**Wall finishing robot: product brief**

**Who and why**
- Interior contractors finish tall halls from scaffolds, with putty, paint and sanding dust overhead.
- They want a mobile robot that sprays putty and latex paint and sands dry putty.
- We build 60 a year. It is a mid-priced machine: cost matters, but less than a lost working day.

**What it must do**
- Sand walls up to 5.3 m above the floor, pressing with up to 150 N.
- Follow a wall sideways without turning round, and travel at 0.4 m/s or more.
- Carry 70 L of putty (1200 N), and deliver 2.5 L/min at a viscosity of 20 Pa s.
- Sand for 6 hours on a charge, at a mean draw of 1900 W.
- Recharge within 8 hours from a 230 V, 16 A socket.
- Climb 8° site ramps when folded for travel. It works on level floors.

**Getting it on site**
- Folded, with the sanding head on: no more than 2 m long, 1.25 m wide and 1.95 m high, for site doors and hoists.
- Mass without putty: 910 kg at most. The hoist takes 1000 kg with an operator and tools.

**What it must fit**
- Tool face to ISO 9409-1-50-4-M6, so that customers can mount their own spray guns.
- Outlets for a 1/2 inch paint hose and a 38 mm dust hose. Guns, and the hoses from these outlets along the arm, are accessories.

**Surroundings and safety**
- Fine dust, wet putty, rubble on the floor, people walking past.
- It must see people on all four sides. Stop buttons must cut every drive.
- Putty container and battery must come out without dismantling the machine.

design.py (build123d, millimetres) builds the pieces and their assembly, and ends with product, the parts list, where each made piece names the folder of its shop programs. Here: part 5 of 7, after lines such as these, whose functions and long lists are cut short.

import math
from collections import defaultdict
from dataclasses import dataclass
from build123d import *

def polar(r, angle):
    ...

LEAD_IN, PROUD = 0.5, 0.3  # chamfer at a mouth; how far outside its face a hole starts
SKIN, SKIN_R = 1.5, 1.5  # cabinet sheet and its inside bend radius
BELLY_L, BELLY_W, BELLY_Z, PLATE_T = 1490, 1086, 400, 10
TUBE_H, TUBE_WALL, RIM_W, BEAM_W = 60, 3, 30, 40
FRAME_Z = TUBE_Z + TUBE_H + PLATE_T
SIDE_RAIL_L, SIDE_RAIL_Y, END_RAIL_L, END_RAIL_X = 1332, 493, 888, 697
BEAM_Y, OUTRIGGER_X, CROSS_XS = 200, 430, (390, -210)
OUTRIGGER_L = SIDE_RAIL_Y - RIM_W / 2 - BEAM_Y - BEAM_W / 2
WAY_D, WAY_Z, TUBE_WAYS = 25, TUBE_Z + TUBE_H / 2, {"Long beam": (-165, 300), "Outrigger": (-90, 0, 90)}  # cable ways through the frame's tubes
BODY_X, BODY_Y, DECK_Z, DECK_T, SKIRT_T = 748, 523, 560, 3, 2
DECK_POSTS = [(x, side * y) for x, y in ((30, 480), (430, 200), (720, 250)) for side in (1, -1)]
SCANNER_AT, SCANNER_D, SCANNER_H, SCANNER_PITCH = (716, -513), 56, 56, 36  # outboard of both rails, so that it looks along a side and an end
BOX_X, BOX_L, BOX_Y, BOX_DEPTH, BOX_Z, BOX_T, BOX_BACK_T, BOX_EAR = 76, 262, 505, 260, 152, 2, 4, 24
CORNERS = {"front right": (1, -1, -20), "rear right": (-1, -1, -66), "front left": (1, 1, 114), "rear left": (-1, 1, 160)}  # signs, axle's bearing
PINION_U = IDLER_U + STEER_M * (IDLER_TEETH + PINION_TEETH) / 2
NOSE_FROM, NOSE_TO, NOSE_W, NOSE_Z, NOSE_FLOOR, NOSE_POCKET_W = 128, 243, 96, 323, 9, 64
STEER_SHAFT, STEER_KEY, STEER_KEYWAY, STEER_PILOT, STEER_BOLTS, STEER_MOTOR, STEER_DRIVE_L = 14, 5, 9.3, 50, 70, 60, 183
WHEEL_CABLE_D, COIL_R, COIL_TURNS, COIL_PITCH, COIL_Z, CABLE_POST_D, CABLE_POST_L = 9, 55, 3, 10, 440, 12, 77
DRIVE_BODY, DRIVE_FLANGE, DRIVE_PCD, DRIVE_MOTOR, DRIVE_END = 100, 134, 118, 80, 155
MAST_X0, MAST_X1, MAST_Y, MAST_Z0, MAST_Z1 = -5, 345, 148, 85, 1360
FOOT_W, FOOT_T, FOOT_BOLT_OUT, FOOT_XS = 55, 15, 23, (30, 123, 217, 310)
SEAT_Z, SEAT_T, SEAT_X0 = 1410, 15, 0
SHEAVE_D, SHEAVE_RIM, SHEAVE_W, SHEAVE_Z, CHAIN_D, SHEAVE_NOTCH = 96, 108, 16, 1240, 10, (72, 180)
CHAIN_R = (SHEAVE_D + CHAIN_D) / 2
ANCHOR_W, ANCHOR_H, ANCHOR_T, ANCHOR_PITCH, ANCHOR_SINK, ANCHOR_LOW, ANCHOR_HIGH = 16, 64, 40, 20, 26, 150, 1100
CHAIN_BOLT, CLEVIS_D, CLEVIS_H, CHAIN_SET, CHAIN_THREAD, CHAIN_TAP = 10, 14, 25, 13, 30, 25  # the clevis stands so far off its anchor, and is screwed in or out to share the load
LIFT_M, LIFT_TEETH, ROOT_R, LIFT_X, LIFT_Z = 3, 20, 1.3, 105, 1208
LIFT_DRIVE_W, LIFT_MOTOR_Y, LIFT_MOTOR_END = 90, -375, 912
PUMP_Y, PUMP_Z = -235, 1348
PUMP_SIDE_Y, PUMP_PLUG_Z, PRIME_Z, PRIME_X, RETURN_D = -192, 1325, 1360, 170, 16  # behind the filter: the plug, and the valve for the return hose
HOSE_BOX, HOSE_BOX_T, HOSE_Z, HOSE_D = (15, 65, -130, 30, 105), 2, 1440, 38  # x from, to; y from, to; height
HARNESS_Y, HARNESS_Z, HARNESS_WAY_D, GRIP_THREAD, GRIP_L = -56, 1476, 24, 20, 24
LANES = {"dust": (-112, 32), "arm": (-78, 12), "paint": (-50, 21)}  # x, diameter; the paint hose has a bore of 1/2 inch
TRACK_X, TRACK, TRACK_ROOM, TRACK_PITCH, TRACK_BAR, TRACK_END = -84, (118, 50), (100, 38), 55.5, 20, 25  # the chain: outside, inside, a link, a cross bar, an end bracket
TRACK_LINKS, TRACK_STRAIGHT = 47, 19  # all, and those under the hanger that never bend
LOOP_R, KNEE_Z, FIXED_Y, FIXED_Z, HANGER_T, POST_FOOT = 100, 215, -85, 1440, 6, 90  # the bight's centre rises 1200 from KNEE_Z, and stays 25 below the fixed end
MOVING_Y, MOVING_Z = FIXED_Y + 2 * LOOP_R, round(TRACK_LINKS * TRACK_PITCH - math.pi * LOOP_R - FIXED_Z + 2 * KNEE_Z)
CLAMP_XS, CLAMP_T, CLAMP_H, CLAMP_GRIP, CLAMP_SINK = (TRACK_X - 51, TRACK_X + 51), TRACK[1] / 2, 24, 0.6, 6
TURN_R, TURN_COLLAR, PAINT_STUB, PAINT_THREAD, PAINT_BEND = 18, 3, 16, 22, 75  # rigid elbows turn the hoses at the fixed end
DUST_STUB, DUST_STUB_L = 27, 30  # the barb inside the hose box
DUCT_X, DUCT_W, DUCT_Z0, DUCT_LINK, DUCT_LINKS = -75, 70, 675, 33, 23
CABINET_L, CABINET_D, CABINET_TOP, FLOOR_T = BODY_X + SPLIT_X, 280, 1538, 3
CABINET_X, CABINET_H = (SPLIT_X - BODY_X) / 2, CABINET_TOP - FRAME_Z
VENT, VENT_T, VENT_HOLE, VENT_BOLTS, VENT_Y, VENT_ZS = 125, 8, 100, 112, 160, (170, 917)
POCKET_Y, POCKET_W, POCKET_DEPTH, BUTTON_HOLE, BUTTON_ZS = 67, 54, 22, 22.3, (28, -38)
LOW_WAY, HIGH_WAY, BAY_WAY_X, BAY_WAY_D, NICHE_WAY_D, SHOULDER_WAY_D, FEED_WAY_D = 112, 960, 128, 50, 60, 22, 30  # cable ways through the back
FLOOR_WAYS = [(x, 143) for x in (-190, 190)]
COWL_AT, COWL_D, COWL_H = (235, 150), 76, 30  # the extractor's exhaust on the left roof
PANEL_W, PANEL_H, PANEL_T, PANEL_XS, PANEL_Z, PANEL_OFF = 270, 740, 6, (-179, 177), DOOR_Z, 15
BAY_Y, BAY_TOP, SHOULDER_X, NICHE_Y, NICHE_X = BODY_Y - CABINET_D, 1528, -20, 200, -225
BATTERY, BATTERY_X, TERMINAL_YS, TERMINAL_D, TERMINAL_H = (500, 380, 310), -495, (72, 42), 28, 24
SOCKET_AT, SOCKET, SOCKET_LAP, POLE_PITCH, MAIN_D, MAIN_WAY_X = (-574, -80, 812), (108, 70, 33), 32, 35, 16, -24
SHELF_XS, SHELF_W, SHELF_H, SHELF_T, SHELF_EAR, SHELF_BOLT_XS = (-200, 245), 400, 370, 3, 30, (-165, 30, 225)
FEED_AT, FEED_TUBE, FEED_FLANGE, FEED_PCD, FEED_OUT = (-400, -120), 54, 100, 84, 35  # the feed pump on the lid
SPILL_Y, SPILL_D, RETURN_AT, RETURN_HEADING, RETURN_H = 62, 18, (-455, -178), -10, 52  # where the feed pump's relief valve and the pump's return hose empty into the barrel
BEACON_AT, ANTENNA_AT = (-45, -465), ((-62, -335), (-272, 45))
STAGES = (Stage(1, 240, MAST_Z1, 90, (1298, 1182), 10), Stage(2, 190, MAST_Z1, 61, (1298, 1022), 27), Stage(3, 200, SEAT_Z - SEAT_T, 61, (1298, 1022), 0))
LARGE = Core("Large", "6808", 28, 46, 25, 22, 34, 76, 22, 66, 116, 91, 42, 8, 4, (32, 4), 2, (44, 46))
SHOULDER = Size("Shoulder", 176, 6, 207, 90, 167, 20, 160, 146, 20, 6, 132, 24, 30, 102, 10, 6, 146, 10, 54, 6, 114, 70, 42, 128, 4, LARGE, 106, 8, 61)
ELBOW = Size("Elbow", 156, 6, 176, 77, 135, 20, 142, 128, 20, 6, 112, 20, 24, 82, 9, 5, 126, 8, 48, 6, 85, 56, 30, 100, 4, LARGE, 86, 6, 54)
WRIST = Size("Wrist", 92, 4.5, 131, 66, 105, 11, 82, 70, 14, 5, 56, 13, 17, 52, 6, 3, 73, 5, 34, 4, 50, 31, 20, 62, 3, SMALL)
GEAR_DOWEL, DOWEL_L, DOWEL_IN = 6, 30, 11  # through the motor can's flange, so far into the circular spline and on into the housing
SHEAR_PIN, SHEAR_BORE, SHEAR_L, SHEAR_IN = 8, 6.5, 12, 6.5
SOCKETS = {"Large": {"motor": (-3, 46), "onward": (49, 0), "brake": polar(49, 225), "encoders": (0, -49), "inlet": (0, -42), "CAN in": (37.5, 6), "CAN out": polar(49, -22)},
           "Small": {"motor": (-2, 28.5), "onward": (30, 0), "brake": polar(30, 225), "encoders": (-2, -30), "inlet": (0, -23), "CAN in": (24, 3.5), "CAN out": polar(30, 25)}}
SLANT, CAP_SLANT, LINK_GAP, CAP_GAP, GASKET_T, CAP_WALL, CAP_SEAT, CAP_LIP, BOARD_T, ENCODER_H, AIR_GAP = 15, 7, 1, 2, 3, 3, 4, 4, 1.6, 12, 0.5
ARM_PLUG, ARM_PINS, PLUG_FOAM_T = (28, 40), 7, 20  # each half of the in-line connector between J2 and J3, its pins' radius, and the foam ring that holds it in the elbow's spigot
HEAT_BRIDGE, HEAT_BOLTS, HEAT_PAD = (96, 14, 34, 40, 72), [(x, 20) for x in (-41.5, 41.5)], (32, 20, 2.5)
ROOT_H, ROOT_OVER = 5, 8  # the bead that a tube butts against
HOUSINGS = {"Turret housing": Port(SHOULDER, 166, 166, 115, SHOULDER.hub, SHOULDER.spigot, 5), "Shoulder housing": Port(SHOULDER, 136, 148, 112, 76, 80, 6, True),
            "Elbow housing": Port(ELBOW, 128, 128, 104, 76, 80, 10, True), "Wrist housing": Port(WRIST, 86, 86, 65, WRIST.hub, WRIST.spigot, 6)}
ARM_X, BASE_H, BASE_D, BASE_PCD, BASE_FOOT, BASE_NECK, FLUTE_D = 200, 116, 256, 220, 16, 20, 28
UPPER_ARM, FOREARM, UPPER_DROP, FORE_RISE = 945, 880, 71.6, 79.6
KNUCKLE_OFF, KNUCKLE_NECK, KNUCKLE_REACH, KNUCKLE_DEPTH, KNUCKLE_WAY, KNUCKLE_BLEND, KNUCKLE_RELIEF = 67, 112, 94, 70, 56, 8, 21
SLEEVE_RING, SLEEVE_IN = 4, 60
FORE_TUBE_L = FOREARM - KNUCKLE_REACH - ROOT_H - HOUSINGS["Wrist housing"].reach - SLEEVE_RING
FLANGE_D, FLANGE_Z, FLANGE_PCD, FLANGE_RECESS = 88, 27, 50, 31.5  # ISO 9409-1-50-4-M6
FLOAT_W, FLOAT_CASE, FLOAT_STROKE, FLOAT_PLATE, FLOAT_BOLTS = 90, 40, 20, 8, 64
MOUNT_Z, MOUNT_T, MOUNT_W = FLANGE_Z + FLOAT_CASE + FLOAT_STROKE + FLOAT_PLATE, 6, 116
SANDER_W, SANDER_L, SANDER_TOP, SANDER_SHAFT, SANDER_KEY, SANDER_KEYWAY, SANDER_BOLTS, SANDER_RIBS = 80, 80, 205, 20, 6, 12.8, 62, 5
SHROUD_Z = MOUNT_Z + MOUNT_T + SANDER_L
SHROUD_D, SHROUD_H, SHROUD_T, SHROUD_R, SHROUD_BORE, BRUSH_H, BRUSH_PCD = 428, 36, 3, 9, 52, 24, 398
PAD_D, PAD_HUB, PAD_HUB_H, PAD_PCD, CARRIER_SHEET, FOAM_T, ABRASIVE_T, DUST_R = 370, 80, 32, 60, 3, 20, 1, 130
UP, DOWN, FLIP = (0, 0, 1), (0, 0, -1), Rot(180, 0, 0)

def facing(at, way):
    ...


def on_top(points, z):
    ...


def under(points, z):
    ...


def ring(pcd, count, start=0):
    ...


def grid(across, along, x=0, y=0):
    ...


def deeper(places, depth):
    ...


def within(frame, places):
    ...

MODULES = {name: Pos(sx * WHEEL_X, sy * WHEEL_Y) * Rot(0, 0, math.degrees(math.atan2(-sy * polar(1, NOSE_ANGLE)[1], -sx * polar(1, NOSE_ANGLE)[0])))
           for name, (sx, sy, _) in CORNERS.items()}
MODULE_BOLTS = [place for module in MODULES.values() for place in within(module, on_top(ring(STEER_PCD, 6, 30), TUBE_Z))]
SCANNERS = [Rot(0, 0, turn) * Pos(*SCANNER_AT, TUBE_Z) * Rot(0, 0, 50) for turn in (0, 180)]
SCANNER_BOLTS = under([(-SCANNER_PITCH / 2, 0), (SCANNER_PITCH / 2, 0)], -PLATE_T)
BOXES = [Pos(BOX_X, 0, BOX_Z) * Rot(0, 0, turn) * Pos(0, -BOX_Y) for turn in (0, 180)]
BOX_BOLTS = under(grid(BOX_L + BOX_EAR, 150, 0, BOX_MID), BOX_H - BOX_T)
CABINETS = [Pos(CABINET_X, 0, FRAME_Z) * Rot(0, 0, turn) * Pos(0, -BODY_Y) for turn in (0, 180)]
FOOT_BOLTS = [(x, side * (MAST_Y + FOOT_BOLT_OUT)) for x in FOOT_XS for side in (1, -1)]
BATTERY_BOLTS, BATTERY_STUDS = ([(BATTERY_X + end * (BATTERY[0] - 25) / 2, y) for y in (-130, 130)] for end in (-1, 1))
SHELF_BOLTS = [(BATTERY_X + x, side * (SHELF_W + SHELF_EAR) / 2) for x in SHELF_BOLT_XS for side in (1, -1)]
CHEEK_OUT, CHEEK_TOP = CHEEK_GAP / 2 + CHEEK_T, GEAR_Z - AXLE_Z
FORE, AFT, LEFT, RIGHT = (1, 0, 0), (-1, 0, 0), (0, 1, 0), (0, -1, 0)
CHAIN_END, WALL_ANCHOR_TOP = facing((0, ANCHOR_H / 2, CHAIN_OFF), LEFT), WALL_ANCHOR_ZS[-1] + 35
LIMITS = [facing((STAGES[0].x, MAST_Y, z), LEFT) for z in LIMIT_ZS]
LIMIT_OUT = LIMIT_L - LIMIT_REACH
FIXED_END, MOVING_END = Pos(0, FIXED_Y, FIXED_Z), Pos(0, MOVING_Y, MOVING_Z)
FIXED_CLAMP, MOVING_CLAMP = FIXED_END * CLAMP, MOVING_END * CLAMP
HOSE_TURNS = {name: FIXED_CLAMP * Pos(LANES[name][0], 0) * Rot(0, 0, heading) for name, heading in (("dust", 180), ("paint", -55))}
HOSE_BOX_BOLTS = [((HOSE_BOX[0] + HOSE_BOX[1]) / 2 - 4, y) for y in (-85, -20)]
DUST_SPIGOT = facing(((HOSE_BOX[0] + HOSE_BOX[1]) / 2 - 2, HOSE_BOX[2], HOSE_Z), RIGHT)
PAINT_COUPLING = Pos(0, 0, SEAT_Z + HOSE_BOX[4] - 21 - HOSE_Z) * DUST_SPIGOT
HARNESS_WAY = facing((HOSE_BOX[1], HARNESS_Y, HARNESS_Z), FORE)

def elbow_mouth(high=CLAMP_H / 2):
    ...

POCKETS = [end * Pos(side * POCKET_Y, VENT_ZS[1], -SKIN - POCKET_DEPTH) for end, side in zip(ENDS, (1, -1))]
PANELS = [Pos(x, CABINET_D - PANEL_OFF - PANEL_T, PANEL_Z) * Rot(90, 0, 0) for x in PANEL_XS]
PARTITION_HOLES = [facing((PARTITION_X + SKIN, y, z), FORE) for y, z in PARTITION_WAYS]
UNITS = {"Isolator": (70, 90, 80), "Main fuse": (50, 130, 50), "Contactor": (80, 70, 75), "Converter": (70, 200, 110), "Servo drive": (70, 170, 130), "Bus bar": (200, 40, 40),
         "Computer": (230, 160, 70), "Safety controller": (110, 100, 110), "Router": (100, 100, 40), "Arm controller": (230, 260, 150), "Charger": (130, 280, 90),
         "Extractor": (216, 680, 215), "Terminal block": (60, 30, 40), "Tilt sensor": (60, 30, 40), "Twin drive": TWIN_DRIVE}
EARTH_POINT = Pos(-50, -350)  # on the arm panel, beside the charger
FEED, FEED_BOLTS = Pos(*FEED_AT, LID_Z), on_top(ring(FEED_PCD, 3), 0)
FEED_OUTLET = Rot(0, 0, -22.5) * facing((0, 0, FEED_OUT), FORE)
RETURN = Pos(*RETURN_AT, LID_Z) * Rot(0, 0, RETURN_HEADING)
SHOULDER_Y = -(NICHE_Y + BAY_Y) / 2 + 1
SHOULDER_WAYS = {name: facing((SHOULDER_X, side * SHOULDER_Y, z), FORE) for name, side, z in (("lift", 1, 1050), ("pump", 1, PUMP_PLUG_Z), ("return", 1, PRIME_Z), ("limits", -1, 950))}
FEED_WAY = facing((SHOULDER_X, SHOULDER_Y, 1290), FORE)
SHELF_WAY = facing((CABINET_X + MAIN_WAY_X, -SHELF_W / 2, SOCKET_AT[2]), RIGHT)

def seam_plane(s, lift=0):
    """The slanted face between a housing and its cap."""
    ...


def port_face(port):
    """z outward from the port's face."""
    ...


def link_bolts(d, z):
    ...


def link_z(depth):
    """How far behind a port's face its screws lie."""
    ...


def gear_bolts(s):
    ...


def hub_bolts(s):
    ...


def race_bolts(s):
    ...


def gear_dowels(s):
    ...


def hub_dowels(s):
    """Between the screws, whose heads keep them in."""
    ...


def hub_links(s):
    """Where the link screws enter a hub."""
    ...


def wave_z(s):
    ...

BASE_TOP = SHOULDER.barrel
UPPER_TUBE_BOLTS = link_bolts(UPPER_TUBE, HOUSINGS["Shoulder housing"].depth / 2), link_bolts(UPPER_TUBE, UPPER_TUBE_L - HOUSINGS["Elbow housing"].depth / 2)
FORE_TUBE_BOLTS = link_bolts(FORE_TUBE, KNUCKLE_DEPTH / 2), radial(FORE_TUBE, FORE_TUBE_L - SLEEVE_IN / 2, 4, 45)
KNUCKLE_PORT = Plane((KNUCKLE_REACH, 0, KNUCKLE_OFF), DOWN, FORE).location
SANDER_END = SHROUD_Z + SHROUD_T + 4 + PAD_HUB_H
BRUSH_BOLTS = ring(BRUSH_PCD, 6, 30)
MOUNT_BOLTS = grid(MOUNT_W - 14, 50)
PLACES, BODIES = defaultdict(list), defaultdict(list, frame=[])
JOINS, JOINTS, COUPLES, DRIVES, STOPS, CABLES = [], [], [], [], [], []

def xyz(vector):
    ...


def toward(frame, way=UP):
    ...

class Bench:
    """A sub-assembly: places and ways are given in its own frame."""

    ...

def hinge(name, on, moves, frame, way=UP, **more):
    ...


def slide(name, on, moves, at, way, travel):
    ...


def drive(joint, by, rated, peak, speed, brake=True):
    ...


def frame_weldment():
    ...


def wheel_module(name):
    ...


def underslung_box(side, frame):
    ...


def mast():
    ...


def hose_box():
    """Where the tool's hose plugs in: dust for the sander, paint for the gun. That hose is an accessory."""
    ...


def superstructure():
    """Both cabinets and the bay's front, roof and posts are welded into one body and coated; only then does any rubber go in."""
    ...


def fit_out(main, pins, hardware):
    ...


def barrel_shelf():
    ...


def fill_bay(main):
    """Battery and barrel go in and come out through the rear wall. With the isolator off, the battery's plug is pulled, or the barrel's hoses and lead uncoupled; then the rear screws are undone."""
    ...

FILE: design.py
def arm_joint(name, housing, frame, out, fixed, turning):
    """A housing with its drive. frame: the housing's; out: the hub's; fixed, turning: their bodies."""
    s = HOUSINGS[housing].size
    c, rotor, at = s.core, f"{name} rotor", lambda z: Pos(0, 0, z)
    own, shared, clocked = s.name + " ", c.name + " ", frame.inverse() * out
    gear_screw, hub_screw, shield_screw, brake_screw = {"Shoulder": (65, 30, 20, 40), "Elbow": (55, 25, 20, 40), "Wrist": (40, 30, 20, 30)}[s.name]

    motor = Bench(frame, fixed)
    can = motor.put(own + "motor can")
    can_pins = motor.dowels(GEAR_DOWEL, on_top(gear_dowels(s), s.can_z - DOWEL_IN), can) if s.hub_dowel else []
    front = motor.bearing(c.bearing, at(s.can_z + 3), rotor, fixed, UP, 80, seat=can)
    stator, magnets = motor.unit([(own + "stator", fixed), (own + "magnet ring", rotor, at(s.stator_z + 3))], at(s.stator_z), UP, 60)
    JOINS.append([stator, can, "glue"])
    shaft = motor.put(own + "rotor shaft", Pos(), UP, 90, rotor, press=[front[0]], glue=[magnets])
    rear = motor.bearing(c.bearing, at(s.shield_z + 1), rotor, fixed, UP, 60, shaft)
    motor.put(own + "end shield", press=[rear[1]])
    motor.screws(s.shield_bolt, shield_screw, on_top(ring(s.shield_pcd, 3), s.brake_z))
    brake_hub, _, _ = motor.unit([(shared + "brake hub", rotor), (shared + "brake disc", rotor, at(s.brake_z + c.counter_plate)), (shared + "brake", fixed)], at(s.brake_z), UP, 40)
    motor.put(shared + "motor encoder ring", at(s.encoder_z + 1), UP, 20, rotor, glue=[shaft])
    _, encoder = motor.unit([(shared + "encoder head", fixed), (shared + "output encoder ring", turning)], at(s.encoder_z), UP, 20)
    motor.screws(c.bolt, brake_screw, on_top(ring(c.brake_pcd, 3, 30), s.encoder_z + ENCODER_H - c.bolt - 1))
    motor.put(shared + "shaft seal", at(wave_z(s) + LEAD_IN), DOWN, 20, rotor, press=[shaft])
    spline, flexspline, wave = motor.unit([(own + "circular spline", fixed), (own + "flexspline", turning, clocked), (own + "wave generator", rotor)], Pos(), DOWN, 40)
    JOINS.extend([[brake_hub, shaft, "glue"], [wave, shaft, "glue"]])
    motor.unit([(own + "outer race", fixed), (own + "inner race", turning, clocked)], Pos(), DOWN, 30)

    bench = Bench(frame, fixed)
    shell = bench.put(housing)
    bench.take(f"{name} drive", motor, DOWN, s.length)
    bench.screws(s.bolt, gear_screw, under(gear_bolts(s), s.bearing_z + s.gear_sink))
    bench.put(own + "lip seal", Pos(), DOWN, 20, press=[shell])
    output = Bench(out, turning)
    hub = output.put(own + "hub")
    hub_pins = output.dowels(s.hub_dowel, on_top(hub_dowels(s), s.dish + LEAD_IN), hub) if s.hub_dowel else []
    tube = output.put(own + "wire tube", Pos(), DOWN, s.length, glue=[hub])  # retaining compound
    bench.take(f"{name} hub", output, DOWN, s.length)
    bench.screws(s.hub_bolt, hub_screw, within(clocked, under(hub_bolts(s), s.dish)), turning)
    if s.race_bore:
        bench.screws(s.bolt, 40, within(clocked, under(race_bolts(s), -LINK_GAP - s.spigot)), turning)
    JOINS.append([encoder, tube, "glue"])
    # Slow-setting, gap-filling retaining compound on degreased dowels; it cures once the pilots have centred the reducer and its screws are tight
    JOINS.extend([pin, seat, "glue"] for pins, seat in ((can_pins, spline), (hub_pins, flexspline)) for pin in pins)
    if c is LARGE:
        _, y0, y1, h, _ = HEAT_BRIDGE
        bridge = bench.put("Heat bridge", at(s.brake_z))
        bench.sunk(c.bolt, 50, within(at(s.brake_z), on_top(HEAT_BOLTS, h)))
        bench.put("Thermal pad", Pos(SOCKETS[c.name]["motor"][0], (y0 + y1) / 2, s.brake_z + h), glue=[bridge])  # self-adhesive
    posts = ring(c.post_pcd, 3, 60)
    bench.several(shared + "standoff", on_top(posts, s.brake_z), 10)
    bench.put(shared + "joint board", at(s.board_z))  # held up on its leads while their plugs are pushed home, then set down
    bench.several(shared + "top standoff", on_top(posts, s.board_z + BOARD_T), 10)

    hinge(rotor, fixed, rotor, frame * at(s.stator_z))
    return bench, shell, [stator, magnets], [wave, flexspline]


def joint_cap(bench, k):
    """It goes on last, once the leads from the joint before are drawn through the wire tube and plugged in on top of the board."""
    s, frame, body, _ = joint_of(k)
    c, lid = s.core, Bench(frame, body)
    lid.put(f"{s.name} gasket", seam_plane(s).location, DOWN, 20, glue=[lid.put(f"{s.name} cap")])  # self-adhesive
    bench.take(f"J{k + 1} cap", lid, toward(frame), 80)
    bench.screws(c.bolt, CAP_SEAT + 2 * c.bolt - 2, within(frame, on_top(ring(c.post_pcd, 3, 60), s.board_z + BOARD_T + c.top_standoff + CAP_SEAT)), body, [Vector(toward(frame)) * 40])


def joint_frame(origin, inward, port):
    return Plane(origin, port, inward).location


def hub_frame(housing, frame):
    """The frame of the hub that goes into this housing's port."""
    return frame * port_face(HOUSINGS[housing]) * Pos(0, 0, LINK_GAP)


ALONG_UPPER, ALONG_FORE = (Vector(math.cos(a), 0, math.sin(a)) for a in (math.radians(-UPPER_DROP), math.radians(FORE_RISE)))
J1 = joint_frame((ARM_X, 0, SEAT_Z + BASE_H + LINK_GAP), UP, LEFT)
J2 = joint_frame(hub_frame("Turret housing", J1).position, LEFT, ALONG_UPPER)
J3 = joint_frame(J2.position + ALONG_UPPER * UPPER_ARM + Vector(LEFT) * (SHOULDER.port_z - ELBOW.port_z), LEFT, -ALONG_UPPER)
KNUCKLE = joint_frame(J3.position + Vector(RIGHT) * LINK_GAP, RIGHT, ALONG_FORE)
J4 = joint_frame(KNUCKLE.position + ALONG_FORE * FOREARM + Vector(RIGHT) * (KNUCKLE_OFF - WRIST.port_z), RIGHT, -ALONG_FORE)
WRIST_STEP = HOUSINGS["Wrist housing"].reach + LINK_GAP
J5 = joint_frame(J4.position + Vector(0, WRIST_STEP, -WRIST.port_z), UP, RIGHT)
J6 = joint_frame(J5.position + Vector(WRIST.port_z, 0, -WRIST_STEP), AFT, UP)
TOOL = Plane(J6.position, LEFT, FORE).location

ELBOW_SOCKET = J3 * port_face(HOUSINGS["Elbow housing"]) * Pos(0, 0, ROOT_H + HOUSINGS["Elbow housing"].depth + ARM_PLUG[1] - PLUG_FOAM_T)
LINKS = ["stage 3", "shoulder", "upper arm", "forearm", "wrist 1", "wrist 2", "flange"]
# housing, its frame, the hub's frame, the housing is on the outer link, ratio, range about the pose as drawn, rated, peak, speed
# Rated: 4.8 N m x 160 x 0.75, 2.9 x 120 x 0.8 and 0.63 x 100 x 0.8. Within these ranges the controller keeps the arm clear of mast, deck and itself.
AXES = [("Turret housing", J1, Pos(J1.position), True, 160, [-175, 175], 580, 840, 100),
        ("Shoulder housing", J2, hub_frame("Turret housing", J1), True, 160, [-175 - (90 + UPPER_DROP), 175 - (90 + UPPER_DROP)], 580, 840, 100),
        ("Elbow housing", J3, KNUCKLE * FLIP * Pos(0, 0, LINK_GAP), False, 120, [UPPER_DROP + FORE_RISE - 165, UPPER_DROP + FORE_RISE + 165], 275, 420, 125),
        ("Wrist housing", J4, hub_frame("Wrist housing", J5), False, 100, [-175, 175], 50, 70, 180),
        ("Wrist housing", J5, hub_frame("Wrist housing", J6), False, 100, [-175, 175], 50, 70, 180),
        ("Wrist housing", J6, TOOL * FLIP, False, 100, [-175, 175], 50, 70, 180)]


def joint_of(k):
    """Size, frame, the housing's body and the hub's, for the arm's joint k."""
    housing, frame, _, outer = AXES[k][:4]
    return HOUSINGS[housing].size, frame, LINKS[k + outer], LINKS[k + 1 - outer]


def port_screws(bench, housing, frame, length, body):
    port = HOUSINGS[housing]
    bench.link(port.size.link_bolt, length, within(frame * port_face(port), link_bolts(port.collar, -link_z(port.depth))), body)


def shear_pins(bench, k, hub, port, body):
    """Driven in through the port's holes, down to the floor of the hub's."""
    places = within(AXES[k][2], deeper(hub_links(joint_of(k)[0]), SHEAR_IN))
    JOINS.extend([name, seat, "press"] for name in bench.several(f"Spring pin {SHEAR_PIN}x{SHEAR_L}", places, 25, body) for seat in (hub, port))


def arm():
    joints, shells = [], []
    for k, (housing, frame, out, outer, ratio, span, rated, peak, speed) in enumerate(AXES):
        name, pair = f"J{k + 1}", LINKS[k:k + 2]
        bench, shell, motor, gear = arm_joint(name, housing, frame, out, *(reversed(pair) if outer else pair))
        joints.append(bench)
        shells.append(shell)
        hinge(name, *pair, frame * Pos(0, 0, HOUSINGS[housing].size.gear_z - 8), range=span)
        COUPLES.append({"follows": f"{name} rotor", "drive": name, "ratio": ratio if outer else -ratio, "between": gear, "unit": True})
        drive(name, motor, rated, peak, speed)

    upper, shoulder = Bench(body="upper arm"), HOUSINGS["Shoulder housing"]
    foot = J2 * port_face(shoulder) * Pos(0, 0, ROOT_H)
    upper.take("J2", joints[1])
    upper.put("Upper arm tube", foot, ALONG_UPPER, shoulder.depth + 5, glue=shells[1:3])
    upper.link(6, 16, within(foot, UPPER_TUBE_BOLTS[0]), "upper arm")
    # J3's short lead ends in a socket at the mouth of its spigot. J2's is drawn out of the tube by its slack, and plugged in before the two are pushed together
    elbow = Bench(ELBOW_SOCKET, "upper arm")
    elbow.steps = joints[2].steps
    foam = elbow.put("Plug foam", Pos(0, 0, -ARM_PLUG[1]), UP, 30, press=[shells[2]])
    elbow.put("Arm socket", Pos(), UP, 50, press=[foam])
    elbow.put("Arm plug", Pos(), UP, 20)
    upper.take("J3", joints[2], ALONG_UPPER, HOUSINGS["Elbow housing"].depth + 2 * ARM_PLUG[1])
    upper.link(6, 16, within(foot, UPPER_TUBE_BOLTS[1]), "upper arm")

    fore, foot = Bench(body="forearm"), KNUCKLE * KNUCKLE_PORT * Pos(0, 0, ROOT_H)
    tube = fore.put("Forearm tube", foot, ALONG_FORE, KNUCKLE_DEPTH + 5, glue=[fore.put("Knuckle", KNUCKLE)])
    fore.link(5, 16, within(foot, FORE_TUBE_BOLTS[0]), "forearm")
    fore.put("Wrist sleeve", foot * Pos(0, 0, FORE_TUBE_L), ALONG_FORE, SLEEVE_IN + 5, glue=[tube])
    fore.link(4, 12, within(foot, FORE_TUBE_BOLTS[1]), "forearm")
    fore.take("J4", joints[3], ALONG_FORE, 30)
    port_screws(fore, "Wrist housing", J4, 16, "forearm")

    wrist = Bench()
    wrist.take("J6", joints[5])
    wrist.put("Tool flange", TOOL, FORE, 30, "flange")
    wrist.link(4, 16, within(TOOL, link_bolts(FLANGE_D, LINK_GAP + link_z(WRIST.spigot))), "flange")
    wrist.take("J5", joints[4], UP, 30)
    port_screws(wrist, "Wrist housing", J6, 16, "wrist 2")
    fore.take("wrist", wrist, LEFT, 30)
    port_screws(fore, "Wrist housing", J5, 16, "wrist 1")

    bench, base = Bench(), Pos(ARM_X, 0, SEAT_Z)
    bench.put("Arm base", base, body="stage 3")
    bench.take("J1", joints[0], UP, 30)
    shear_pins(bench, 0, "Shoulder hub-1", "Arm base-1", "stage 3")
    bench.link(6, 35, within(base, link_bolts(BASE_TOP, BASE_H - link_z(SHOULDER.spigot))), "stage 3")
    bench.take("upper arm", upper, LEFT, 30)
    shear_pins(bench, 1, "Shoulder hub-2", shells[0], "shoulder")
    port_screws(bench, "Turret housing", J1, 30, "shoulder")
    bench.take("forearm", fore, RIGHT, 30)
    shear_pins(bench, 2, "Elbow hub-1", "Knuckle-1", "forearm")
    bench.link(6, 35, within(KNUCKLE, link_bolts(ELBOW.barrel, link_z(ELBOW.spigot))), "forearm")
    for k in range(len(AXES)):
        joint_cap(bench, k)
    return bench


def sanding_head(main):
    bench, at = Bench(TOOL, "head"), lambda z: Pos(0, 0, z)
    bench.steps = main.steps
    case, ram = bench.unit([("Float case", "flange"), ("Float ram", "head")], Pos(), UP, 20)
    bench.screws(6, 20, on_top(ring(FLANGE_PCD, 4, 45), FLANGE_Z + 10), "flange")
    bench.put("Sander mount", at(MOUNT_Z))
    bench.sunk(5, 12, on_top(grid(FLOAT_BOLTS, FLOAT_BOLTS), MOUNT_Z + MOUNT_T))
    motor = bench.unit([("Sander drive", "head"), ("Sander spindle", "pad")], Pos(), UP, 20)
    bench.screws(5, 12, on_top(MOUNT_BOLTS, MOUNT_Z + MOUNT_T + 6))
    hood = Bench(TOOL, "head")
    shroud = hood.put("Shroud", at(SHROUD_Z))
    hood.put("Shroud spigot", Pos(-DUST_R, 0, SHROUD_Z) * FLIP, DOWN, 10, weld=[shroud])
    hood.put("Brush ring", at(SHROUD_Z))
    hood.screws(4, 12, under(BRUSH_BOLTS, SHROUD_Z))
    bench.take("shroud", hood, UP, 60)
    bench.screws(6, 12, on_top(grid(SANDER_BOLTS, SANDER_BOLTS), SHROUD_Z + SHROUD_T))
    bench.put("Pad hub", at(SANDER_END - PAD_HUB_H), body="pad")
    carrier = bench.put("Pad carrier", at(SANDER_END), body="pad")
    bench.screws(5, 12, on_top(ring(PAD_PCD, 4, 45), SANDER_END + CARRIER_SHEET), "pad")
    bench.screws(8, 20, [at(SANDER_END + CARRIER_SHEET)], "pad")
    foam = bench.put("Foam pad", at(SANDER_END + CARRIER_SHEET), body="pad", glue=[carrier])
    bench.put("Abrasive disc", at(SANDER_END + CARRIER_SHEET + FOAM_T), body="pad", glue=[foam])  # self-adhesive
    slide("float", "flange", "head", (TOOL * at(FLANGE_Z + FLOAT_CASE)).position, FORE, [-FLOAT_STROKE, 0])
    STOPS.extend({"joint": "float", "at": end, "between": [ram, case]} for end in (-FLOAT_STROKE, 0))
    hinge("sander", "head", "pad", TOOL * at(SHROUD_Z))
    drive("float", [case, ram], 250, 500, 100, False)  # presses with 20 to 150 N
    drive("sander", motor, 12, 30, 4500, False)  # 3.2 N m x 4 x 0.95; 750 rpm. The pad asks 11.5 N m at 150 N


def robot():
    main = Bench()
    main.take("frame", frame_weldment())
    for scanner in SCANNERS:
        main.put("Scanner", scanner, toward(scanner, RIGHT), 110)
        main.screws(5, 16, within(scanner, SCANNER_BOLTS))
    for side, frame in zip(("right", "left"), BOXES):
        main.take(f"{side} box", underslung_box(side, frame), DOWN, 30)
        main.screws(6, 12, within(frame, BOX_BOLTS))
    for name in CORNERS:
        main.take(name, wheel_module(name), DOWN, 30)
    main.screws(10, 25, MODULE_BOLTS)
    main.take("mast", mast(), UP, 500)
    main.screws(10, 25, on_top(FOOT_BOLTS, FRAME_Z + FOOT_T))
    deck = Bench()
    deck.put("Deck skirt", Pos(0, 0, FRAME_Z), DOWN, weld=[deck.put("Deck top")])
    main.take("deck", deck, FORE, 800)
    main.sunk(4, 12, on_top(DECK_POSTS, DECK_Z), 0)
    main.several("Stud", on_top(BATTERY_STUDS, FRAME_Z), 10)
    main.take("shelf", barrel_shelf(), UP, SHELF_H)
    main.screws(8, 12, on_top(SHELF_BOLTS, FRAME_Z + SHELF_T))
    body, pins, hardware = superstructure()
    main.take("cabinets", body, UP, 1100)
    fit_out(main, pins, hardware)
    fill_bay(main)
    main.take("arm", arm(), UP, 30)
    for x, y in ring(BASE_PCD, 6):
        main.screws(10, 30, [Pos(ARM_X + x, y, SEAT_Z + BASE_FOOT)], "stage 3", [(x / 4, y / 4, 0), (300, 0, 0) if x > 0 else (0, 400, 0)] if y > 1 else ())
    main.take("hose box", hose_box(), UP, 120)
    main.screws(6, 16, on_top(HOSE_BOX_BOLTS, SEAT_Z + HOSE_BOX_T), "stage 3", [(-50, 0, 0), (0, 0, 200)])
    sanding_head(main)
    return main.steps


# ================================================================ cables, hoses and lift chains
BEND = 3.2  # a bend's radius, in diameters
RED, GREY, YELLOW, VIOLET = (f"{colour} rubber" for colour in ("red", "grey", "yellow", "purple"))
LOW_Z, HIGH_Z, CROSS_LOW_X = FRAME_Z + LOW_WAY, FRAME_Z + HIGH_WAY, BATTERY_X + SHELF_XS[1] + 7  # where cables cross the bay
CROSS_X, REAR_WAY_X = CABINET_X + BAY_WAY_X, CABINET_X - BAY_WAY_X
DROP_X, DROP_Y, TUNNEL_X = CABINET_X + FLOOR_WAYS[1][0], BODY_Y - FLOOR_WAYS[1][1], TUBE_WAYS["Long beam"][0]  # down through a cabinet's floor; across under the mast's niche
MAIN_LANE = 400  # from the middle, in front of the power panel
OUTRIGGER_Y = BEAM_Y + (BEAM_W + OUTRIGGER_L) / 2
# The arm's bus: plus and minus of 6 mm2 as far as J3 and of 4 mm2 beyond, and a twisted CAN pair; each phase of a motor has 4 mm2, or 0.75 in the wrists
BUS_CORE, BUS_PITCH, CAN_D = {"Large": 4.2, "Small": 3.4}, {"Large": 7.2, "Small": 5}, 3
PHASE_D, PHASE_PITCH, SIGNAL_LANE = {"Large": 3.4, "Small": 2}, {"Large": 10, "Small": 5}, {"Large": 61, "Small": 34}
PHASE_LANE = {"Shoulder": (70, 115), "Elbow": (61, 120), "Wrist": (34, 120)}  # its radius, and the angle at which the leads turn in toward their socket


def cable(d, *points, finish="black rubber"):
    """Each point is (body, place); the cable runs along the place's z."""
    CABLES.append({"d": d, "finish": finish, "through": [[body, xyz(place.position), toward(place)] for body, place in points]})


def via(at, way, frame=Pos(), body="frame"):
    return body, frame * facing(at, way)


def into(point):
    """The same point, for a cable that arrives there."""
    return point[0], point[1] * FLIP


def backward(points):
    return [into(point) for point in reversed(points)]


def run(d, start, corners, end, r=0):
    """The points of a cable that leaves start along its axis, goes straight from corner to corner, and enters end along its axis."""
    foot = lambda place, corner: (place * Pos(0, 0, (place.inverse() * Pos(corner)).position.Z)).position
    path = [start[1].position, foot(start[1], corners[0]), *map(Vector, corners), foot(end[1], corners[-1]), end[1].position]
    path = [here for k, here in enumerate(path) if k == 0 or (here - path[k - 1]).length > 0.1]
    points = [start]
    for before, here, after in zip(path, path[1:], path[2:]):
        come, go = (here - before).normalized(), (after - here).normalized()
        reach = max(BEND * d, r) * (go - come).length / (go + come).length
        if reach > 0.5:
            points += [via(here - come * reach, come, body=start[0]), via(here + go * reach, go, body=start[0])]
    return points + [into(end)]


def lay(d, start, corners, end, finish="black rubber"):
    cable(d, *run(d, start, corners, end), finish=finish)


def round_about(frame, body, r, angle, z, sense=1, climb=0):
    """On a circle about the frame's z, and heading along it."""
    return via((*polar(r, angle), z), (*polar(sense, angle + 90), climb), frame, body)


def coil(frame, body, r, angle, z, turns, pitch, sense=1):
    return [round_about(frame, body, r, angle + sense * 90 * k, z + pitch * k / 4, sense, pitch / math.tau / r) for k in range(round(4 * turns) + 1)]


def spiral(frame, body, r, angle, z0, z1, turns):
    """Slack: a loose spiral about the frame's z, which starts and ends straight, on the circle of a connector's pins."""
    at = lambda t: Vector(*polar(ARM_PINS + (r - ARM_PINS) * math.sin(math.pi * t) ** 2, angle + 360 * turns * t * t * (3 - 2 * t)), z0 + (z1 - z0) * t)
    count = 6 * turns + 2
    return [via(at(k / count), at(k / count + 0.001) - at(k / count - 0.001), frame, body) for k in range(count + 1)]


def plug(unit, number, side, shift=0, aside=0):
    """A place on one of the two plugs of a unit."""
    w, h, depth = UNITS[unit]
    return "frame", PLACES[unit][number - 1] * Pos(side * w / 4 + aside, shift - h / 4, depth)


def before(point, y):
    """The corner in front of a plug, in the lane at y."""
    return point[1].position.X, y, point[1].position.Z


def jumper(d, start, end, y, finish="black rubber"):
    """From plug to plug, in the lane at y behind the doors."""
    lay(d, start, [before(start, y)], end, finish)


def floor_way(y, dx, dy, z=WAY_Z):
    """From the lane at y down through the bush in the cabinet's floor, into the frame."""
    x, way_y = DROP_X + dx, math.copysign(DROP_Y + dy, y)
    return [(x, y, LOW_Z + 60), (x, way_y, LOW_Z - 40), (x, way_y, z)]


def high_way(dx, dz, left_y, right_y):
    """Across the top of the bay, from the left cabinet to the right."""
    return [(CROSS_X + dx, y, HIGH_Z + dz) for y in (left_y, right_y)]


def power_cables():
    (x, y, z), way_x, bar = SOCKET_AT, SHELF_WAY.position.X, lambda number, side, aside: plug("Bus bar", number, side, 0, aside)
    back = x + SOCKET_LAP - SOCKET[0]
    for side, terminal, end, finish in zip((-1, 1), TERMINAL_YS, (plug("Isolator", 1, -1), bar(2, -1, -26)), (RED, "black rubber")):
        pole, lead_x, top = y + side * POLE_PITCH / 2, way_x + side * (MAIN_D / 2 + 1), FRAME_Z + BATTERY[2] + TERMINAL_H / 2
        half = (terminal - pole) / 2  # the battery's own leads turn round behind its plug, with slack to pull it
        cable(MAIN_D, via((BATTERY_X - TERMINAL_D / 2, terminal, top), AFT), via((back, terminal, z), AFT), via((back - half, pole + half, z), RIGHT), via((back, pole, z), FORE), finish=finish)
        lay(MAIN_D, via((x + SOCKET[0], pole, z), FORE), [(lead_x, pole, z), (lead_x, -MAIN_LANE, z)], end, finish)
    for start, end in ((plug("Isolator", 1, 1), plug("Main fuse", 1, -1)), (plug("Main fuse", 1, 1), plug("Contactor", 2, 1)), (plug("Contactor", 2, -1), plug("Contactor", 1, 1)), (plug("Contactor", 1, -1), bar(2, -1, -8))):
        jumper(MAIN_D, start, end, -MAIN_LANE, RED)
    for number, aside in ((1, 6), (2, 16)):
        jumper(8, bar(2, -1, aside), plug("Servo drive", number, -1), -425)
    jumper(6, plug("Main fuse", 1, -1, 13), plug("Converter", 1, -1), -400)
    jumper(8, plug("Main fuse", 1, 1, 13), bar(2, -1, 26), -362)  # return for converter and charger
    # across the bay to the left cabinet
    for start, end, right_dz, left_dz, lane in ((bar(2, 1, -13), bar(3, 1, 20), 0, 0, 415), (plug("Main fuse", 1, -1, -13), plug("Charger", 1, -1), 11, 11, 400)):
        lay(10, start, [(CROSS_LOW_X, -lane, LOW_Z + right_dz), (CROSS_LOW_X, -150, LOW_Z + right_dz), (CROSS_LOW_X, 150, LOW_Z + left_dz), (CROSS_LOW_X, lane, LOW_Z + left_dz)], end)
    for aside, end in ((26, plug("Arm controller", 1, 1)), (-26, plug("Servo drive", 3, -1))):
        jumper(10, bar(3, -1, aside), end, 450)
    x, y, z = (CABINETS[1] * PARTITION_HOLES[0]).position
    lay(8, plug("Servo drive", 3, 1), [(x + 60, y - 10, z + 8)], via((CABINET_X - PANEL_XS[1] + UNITS["Extractor"][0] / 2, y - 10, z + 8), FORE))
    lay(8, bar(2, 1, 26), [(-300, -455, 1300), (REAR_WAY_X, -455, HIGH_Z + 14)], via((REAR_WAY_X, FEED_AT[1] - 19, HIGH_Z + 14), RIGHT))  # feed pump
    lay(4, plug("Servo drive", 2, 1, 0, -10), [(-300, -440, 1330), (REAR_WAY_X + 10, -440, HIGH_Z + 14)], via((REAR_WAY_X + 10, FEED_AT[1] - 19, HIGH_Z + 14), RIGHT), GREY)  # its run signal and pressure switch
    lay(4, plug("Charger", 1, 1, -10), [(-230, 380, 670)], via((0, 3.3, 7), UP, CABINETS[1] * PANELS[0] * EARTH_POINT), "green rubber")  # protective earth


def button(cabinet, z):
    return "frame", cabinet * POCKETS[0] * Pos(0, z, SKIN - 40) * FLIP


def cabinet_leads():
    """The 24 V rail, and what the safety controller reads and switches."""
    right, left = CABINETS
    rail, block_way, safe = (lambda aside: plug("Bus bar", 1, -1, 0, aside)), (lambda side, aside: plug("Terminal block", 1, side, 0, aside)), (lambda shift, aside: plug("Safety controller", 1, 1, shift, aside))
    jumper(6, plug("Converter", 1, 1), plug("Bus bar", 1, 1), -435, RED)
    for aside, end in ((-24, plug("Computer", 1, -1)), (-12, plug("Safety controller", 1, -1)), (0, plug("Router", 1, -1))):
        jumper(5, rail(aside), end, -398)
    lay(6, block_way(-1, 0), [(-106, 440, 1300), *high_way(-10, 6, 440, -445)], plug("Bus bar", 1, 1, 0, 12), RED)
    jumper(5, block_way(1, 6), plug("Arm controller", 1, 1, 0, 20), 465, RED)
    fan = lambda cabinet, end: via((end * (CABINET_L / 2 - 25), VENT_Y - VENT_HOLE / 2 + 0.5, VENT_ZS[0]), RIGHT, cabinet)
    lay(4, fan(right, 1), [(-100, -462, 700)], plug("Bus bar", 1, 1, 0, 24))
    jumper(4, fan(right, -1), rail(12), -440)
    jumper(4, fan(left, -1), block_way(-1, -7), 430)
    x, y, z = (left * PARTITION_HOLES[0]).position
    lay(4, fan(left, 1), [(-700, y, LOW_Z + 20), (x - 35, y, LOW_Z + 20), (x - 35, y + 8, z - 8), (x + 60, y + 8, z - 8)], block_way(1, -4))
    x, y, z = (left * PARTITION_HOLES[1]).position
    lay(8, button(left, BUTTON_ZS[1]), [(-620, y - 7, z - 21), (x - 50, y, z - 8), (x + 60, y, z - 8), (x + 60, y, 900)], plug("Charger", 1, 1))  # mains
    lay(5, button(left, BUTTON_ZS[0]), [(-620, y - 7, z + 45), (x - 50, y, z + 8), (x + 60, y, z + 8), *high_way(0, 14, 400, -410)], safe(10, -12), YELLOW)
    for z, aside in zip(BUTTON_ZS, (-4, 4)):
        lay(5, button(right, z), [(-300, POCKET_Y - BODY_Y, FRAME_Z + VENT_ZS[1] + z), (-450, -418, 1250 + z)], safe(10, aside), YELLOW)
    for number in (1, 2):
        jumper(5, safe(-10, 20 - 8 * number), plug("Contactor", number, -1, 11, -11), -408 - 6 * number, YELLOW)  # coil and mirror contact
    for (x, y), dz, end in ((BEACON_AT, 0, plug("Safety controller", 1, -1, 10)), (ANTENNA_AT[0], -8, plug("Router", 1, 1, 10))):
        lay(4, via((x, y, CABINET_TOP - 20), DOWN), [(-330, -470, 1490 + dz), (-480, -470, 1300 + dz)], end)
    lay(4, via((*ANTENNA_AT[1], BAY_TOP - 20), DOWN), high_way(9, 12, 20, -390), plug("Router", 1, 1, -10))
    jumper(5, plug("Computer", 1, 1), plug("Router", 1, 1), -360, VIOLET)
    jumper(5, plug("Computer", 1, 1, 0, -20), safe(10, 12), -396, VIOLET)
    jumper(5, plug("Tilt sensor", 1, -1), plug("Safety controller", 1, -1, 0, -12), -398, YELLOW)


def command_chains():
    """Two chains run side by side through every drive: the fieldbus from the computer, and both channels of safe torque off with 24 V from the safety controller."""
    for k, (source, finish) in enumerate(((plug("Computer", 1, 1, 0, 20), VIOLET), (plug("Safety controller", 1, 1, 0, 12), YELLOW))):
        port = lambda unit, number, onward: plug(unit, number, -1, 10 - 20 * k, 14 * onward - 7)
        lane, way_y, z = 418 - 6 * k, DROP_Y - 7 - 7 * k, WAY_Z + 4 - 8 * k
        jumper(5, source, port("Servo drive", 1, 0), -lane, finish)
        jumper(5, port("Servo drive", 1, 1), port("Servo drive", 2, 0), -lane, finish)
        rise = lambda point, sy: [(point[1].position.X, sy * way_y, z)]
        first, last = port("Twin drive", 1, 0), port("Twin drive", 4, 1)
        lay(5, port("Servo drive", 2, 1), floor_way(-lane, 0, way_y - DROP_Y, z) + rise(first, -1), first, finish)
        for number, sy in ((1, -1), (3, 1)):
            jumper(5, port("Twin drive", number, 1), port("Twin drive", number + 1, 0), sy * 358, finish)
        start, end = port("Twin drive", 2, 1), port("Twin drive", 3, 0)
        lay(5, start, rise(start, -1) + [(TUNNEL_X + 4, sy * 290, z) for sy in (-1, 1)] + rise(end, 1), end, finish)
        lay(5, last, rise(last, 1) + floor_way(lane, 0, way_y - DROP_Y, z)[::-1], port("Servo drive", 3, 0), finish)
        jumper(5, port("Servo drive", 3, 1), port("Arm controller", 1, 0), lane + 22, finish)


def chassis_cables():
    for k, sy in enumerate((-1, 1)):
        for number in (1, 2):
            source, end, dy = plug("Bus bar", 2 + k, -sy, 0, 13 * number - 13), plug("Twin drive", 2 * k + number, -1), 12 * number - 9  # each on a fused way of its own
            lay(10, source, floor_way(sy * (436 + dy), 0, dy) + [(end[1].position.X, sy * (DROP_Y + dy), WAY_Z)], end)
        # Both scanners go straight to the safety controller; each cable leaves in its scanner's blind quarter
        inward, way_y = Vector(sy, -sy, 0).normalized(), sy * (OUTRIGGER_Y + 90)
        start = SCANNERS[k].position + inward * (SCANNER_D / 2 - 1) + Vector(0, 0, SCANNER_H - 3)
        clear_y = sy * (SIDE_RAIL_Y - RIM_W / 2 - 7)  # outside the coil of the wheel's cable
        corners = [start + inward * 59, (-sy * (OUTRIGGER_X + 90), clear_y, WAY_Z), (-sy * (OUTRIGGER_X + 45), way_y, WAY_Z), (-sy * (OUTRIGGER_X - 60), way_y, WAY_Z)]
        if sy > 0:
            corners += [(TUNNEL_X - 4, side * 290, WAY_Z) for side in (1, -1)]
        else:
            corners.append((-40, way_y, WAY_Z))
        lay(5, via(start, inward), corners + floor_way(-462 - 6 * k, -12 * sy, -10, WAY_Z + 16)[::-1], plug("Safety controller", 1, 1, -10, -12 + 8 * k), YELLOW)
    for name, (sx, sy, _) in CORNERS.items():
        number = (1 if sx < 0 else 2) if sy < 0 else (3 if sx > 0 else 4)
        module, fork, way = MODULES[name], f"{name} fork", (sx, 0, 0)
        axle = PLACES["Wheel drive"][list(CORNERS).index(name)]
        over_z = WAY_Z + 20  # straight up through the box's entry plate, and over the supply and command cables
        start, grommet = plug("Twin drive", number, 1, 0, -6), via((sx * (OUTRIGGER_X + 30), sy * OUTRIGGER_Y, WAY_Z), way)
        corners = [(start[1].position.X, sy * 412, over_z), (BOX_X + sx * 170, sy * (OUTRIGGER_Y - 4), over_z), (sx * 330, sy * OUTRIGGER_Y, over_z), (sx * 380, sy * OUTRIGGER_Y, WAY_Z)]
        over, sense = Pos(module.position), sx * sy
        turns = coil(over, "frame", COIL_R, -90 * sy, COIL_Z + COIL_TURNS * COIL_PITCH, COIL_TURNS, -COIL_PITCH, sense)
        inward = [via((sx * 30, -sy * 25, COIL_Z - 5), (0, sy, -0.3), over), via((sx * 14, sy * 2, COIL_Z - 27), (-0.8 * sx, 0.3 * sy, -1), over), via((0, 0, BELLY_Z - 25), DOWN, over)]
        cable(WHEEL_CABLE_D, *run(WHEEL_CABLE_D, start, corners, into(grommet)), *turns, *inward, via((0, CHEEK_TOP + 24, 0), RIGHT, axle, fork), via((0, CHEEK_TOP - 8, 32), UP, axle, fork),
              via((0, CHEEK_TOP - 8, CHEEK_OUT), UP, axle, fork), via((0, DRIVE_MOTOR / 2 + 12, DRIVE_END - 30), RIGHT, axle, fork))
        start, side, down = plug("Twin drive", number, 1, 0, 6), -sx * sy, via((sx * 375, sy * 280, BELLY_Z - 10), UP)
        cable(7, *run(7, start, [(start[1].position.X, sy * 385, WAY_Z - 18), (BOX_X + sx * 110, sy * 320, WAY_Z - 18), (sx * 375, sy * 280, WAY_Z - 8)], down), via((PINION_U, side * 85, 230), DOWN, module),
              via((PINION_U, side * (STEER_MOTOR / 2 + 8), NOSE_Z - 150), (0, -side, 0), module))

def mast_cables():
    lift, limits = (SHOULDER_WAYS[name].position for name in ("lift", "limits"))
    lay(10, plug("Servo drive", 1, 1), [(-84, -445, LOW_Z + 10), (-62, SHOULDER_Y + 4, LOW_Z + 10), (-62, SHOULDER_Y, lift.Z), (22, SHOULDER_Y, lift.Z)], via((LIFT_X - 39, LIFT_MOTOR_Y, lift.Z), AFT))
    aside = lambda z: [(-70, SHOULDER_Y, z), (5, SHOULDER_Y, z), (55, PUMP_SIDE_Y, z)]
    lay(12, plug("Servo drive", 2, 1), [(CROSS_X + 6, -440, HIGH_Z - 12), (CROSS_X + 6, SHOULDER_Y + 5, HIGH_Z - 12), *aside(PUMP_PLUG_Z)], via((215, PUMP_SIDE_Y, PUMP_PLUG_Z), AFT))
    mouth = RETURN * elbow_mouth(RETURN_H)
    lay(RETURN_D, ("frame", mouth), [(mouth * Pos(0, 0, 170)).position, (-180, SHOULDER_Y, mouth.position.Z), *aside(PRIME_Z)], via((PRIME_X, PUMP_SIDE_Y, PRIME_Z), AFT))  # return hose DN12
    for k, switch in enumerate(LIMITS):
        dz = 6 * k - 3
        lay(4, ("frame", switch * Pos(0, 0, LIMIT_OUT)), [(150, MAST_Y + LIMIT_OUT + 15, limits.Z + dz), (30, limits.Y, limits.Z + dz), (CROSS_X + 12 + dz, limits.Y, limits.Z + dz), *high_way(-10 + dz, -4 + dz, 120, -430)],
            plug("Servo drive", 1, 1, 10, 2 * dz), GREY)
    outlet, feed = FEED * FEED_OUTLET * Pos(0, 0, 65), FEED_WAY.position
    lay(27, ("frame", outlet), [(outlet * Pos(0, 0, 45)).position, (-235, SHOULDER_Y - 2, 1335), (-150, SHOULDER_Y, feed.Z), (70, SHOULDER_Y, feed.Z), (140, -228, feed.Z)],
        via((238, PUMP_Y, 1245), (-98, 7, 45)))  # feed hose DN19, 10 bar

    def bight(x, out=0):
        return [via((x, y, z), way, body="stage 1") for y, z, way in ((FIXED_Y - out, KNEE_Z, DOWN), (FIXED_Y + LOOP_R, KNEE_Z - LOOP_R - out, LEFT), (MOVING_Y + out, KNEE_Z, UP))]

    def lane(name, onward, end, r=0):
        """Down the energy chain from its fixed end, round the bight and up through the moving clamp."""
        x, d = LANES[name]
        return via((x, 0, 0), DOWN, FIXED_END), *bight(x), *run(d, via((x, 0, 0), UP, MOVING_CLAMP, "stage 3"), onward, end, r)

    band = (TRACK[0] - TRACK_ROOM[0]) / 2
    for x, out in grid(TRACK[0] - band, TRACK[1] - band, TRACK_X):
        cable(band, via((x, -out, 0), DOWN, FIXED_END), *bight(x, out), via((x, out, -TRACK_STRAIGHT * TRACK_PITCH), UP, MOVING_END, "stage 3"), finish="black plastic")

    (x, d), duct_y, base = LANES["arm"], DUCT_W / 2 - NICHE_Y, Pos(ARM_X, 0, HARNESS_Z) * Rot(0, 0, 30)
    to_niche = [(CROSS_LOW_X + 2, 460, LOW_Z - 12), (CROSS_LOW_X + 2, 150, LOW_Z - 12), (CROSS_LOW_X + 2, -228, LOW_Z - 60), (x - 10, -228, LOW_Z - 25), (x - 6, duct_y + 8, LOW_Z + 5)]
    arch = FIXED_CLAMP.position.Z + CLAMP_H / 2 + BEND * d
    cable(d, *run(d, plug("Arm controller", 1, 1, 0, -20), to_niche + [(x, duct_y - 5, arch), (x, FIXED_Y, arch)], via((x, 0, 0), UP, FIXED_CLAMP)),
          *lane("arm", [(x, MOVING_Y, HARNESS_Z), (5, HARNESS_Y, HARNESS_Z)], ("stage 3", HARNESS_WAY * Pos(0, 0, GRIP_L) * FLIP)),
          via((-100, 0, 0), FORE, base, "stage 3"), via((-38, 0, 0), FORE, base, "stage 3"), via((0, 0, 38), UP, base, "stage 3"))
    # Paint hose 1/2 inch, 25 MPa: at 3 L/min its 3.3 m lose 0.26 MPa per Pa s, 5 MPa with a putty of 20 Pa s
    (x, d), coupling = LANES["paint"], PAINT_COUPLING * Pos(0, 0, -20) * FLIP
    cable(d, via((120, PUMP_Y, PUMP_Z), AFT), via((42, -205, 1428), (-0.25, 0.3, 1)), into(("frame", HOSE_TURNS["paint"] * elbow_mouth())))
    cable(d, *lane("paint", [(x, MOVING_Y, coupling.position.Z), (-12, 15, coupling.position.Z), (coupling * Pos(0, 0, 60)).position], ("stage 3", coupling), PAINT_BEND))
    (x, d), barb, left = LANES["dust"], DUST_SPIGOT * Pos(0, 0, -2 - DUST_STUB_L) * FLIP, CABINETS[1]
    lid_z = PANEL_Z + UNITS["Extractor"][1] / 2
    cable(d, *run(d, via((BAY_WAY_X, 165, lid_z), UP, left), [(REAR_WAY_X, BODY_Y - 165, HIGH_Z + 2), (REAR_WAY_X, 180, HIGH_Z + 2), (-290, FIXED_Y, 1502)], via((NICHE_X, FIXED_Y, 1502), AFT)),
          into(("frame", HOSE_TURNS["dust"] * elbow_mouth())))  # each end of a dust hose is held on its nipple by a worm-drive clip
    cable(d, *lane("dust", [(x, MOVING_Y, HOSE_Z), (barb * Pos(0, 0, 45)).position], ("stage 3", barb)))
    cable(32, via((*COWL_AT, lid_z), UP, left), via((*COWL_AT, CABINET_H - 30), UP, left))  # exhaust hose

    for stage, below, z in ((STAGES[0], "frame", WALL_ANCHOR_TOP), (STAGES[1], "stage 1", ANCHOR_HIGH + ANCHOR_H / 2)):
        body, after, clevis = f"stage {stage.number}", f"stage {stage.number + 1}", CHAIN_SET + CLEVIS_H
        for y in (stage.chain_y, -stage.chain_y):
            cable(CHAIN_D, via((stage.x + CHAIN_R, y, z + clevis), UP, body=below), via((stage.x + CHAIN_R, y, SHEAVE_Z), UP, body=body), via((stage.x, y, SHEAVE_Z + CHAIN_R), AFT, body=body),
                  via((stage.x - CHAIN_R, y, SHEAVE_Z), DOWN, body=body), via((stage.x - CHAIN_R, y, ANCHOR_LOW + ANCHOR_H / 2 + clevis), DOWN, body=after),
                  finish="blackened steel")  # leaf chain LH0822, 11 wide, 22 kN, drawn round


def socket(k, name, dx=0, dy=0, way=UP):
    """The mouth of a socket under a joint's board."""
    s, frame, body, _ = joint_of(k)
    (x, y), deep = SOCKETS[s.core.name][name], {"motor": 28, "onward": 17}.get(name, 10.5) if s.core is LARGE else 10.5
    return via((x + dx, y + dy, s.board_z - deep), way, frame, body)


def to_port(k, strand):
    """From a board's underside, past the motor can, into the side port. strand: plus 1, minus -1, CAN 0."""
    s, frame, body, _ = joint_of(k)
    core, gap, z = BUS_CORE[s.core.name], (s.can + s.barrel) / 4 - s.wall / 2, max(s.port_z, s.web_z + 8)
    y, bend = strand * (core / 2 + 0.3) if strand else math.copysign(1.5 * core + 0.3, SOCKETS[s.core.name]["CAN out"][1]), 12 if s is WRIST else 16
    start = socket(k, "onward", 0, strand * BUS_PITCH[s.core.name] / 2) if strand else socket(k, "CAN out")
    return [into(start), via((gap, y, max(z + bend, min(s.brake_z, s.board_z - 50))), DOWN, frame, body), via((gap + bend, y, z), FORE, frame, body)]


def from_hub(k, strand):
    """Up the wire tube, through the board's hole and over to its inlet."""
    s, frame, body, hub = joint_of(k)
    core, top, sockets = BUS_CORE[s.core.name], s.board_z + BOARD_T, SOCKETS[s.core.name]
    x, y = (strand * (core / 2 + 0.1), -core / 4) if strand else (0, core / 2)
    end = via((x, sockets["inlet"][1] + (17 if s.core is LARGE else 10), top + 5), RIGHT, frame, body) if strand else via((sockets["CAN in"][0] - 3, sockets["CAN in"][1], top + 9), FORE, frame, body)
    return [via((x, y, s.dish + 10), UP, frame, hub), via((x, y, top + 5 - 3.8 * core), UP, frame, body), end]
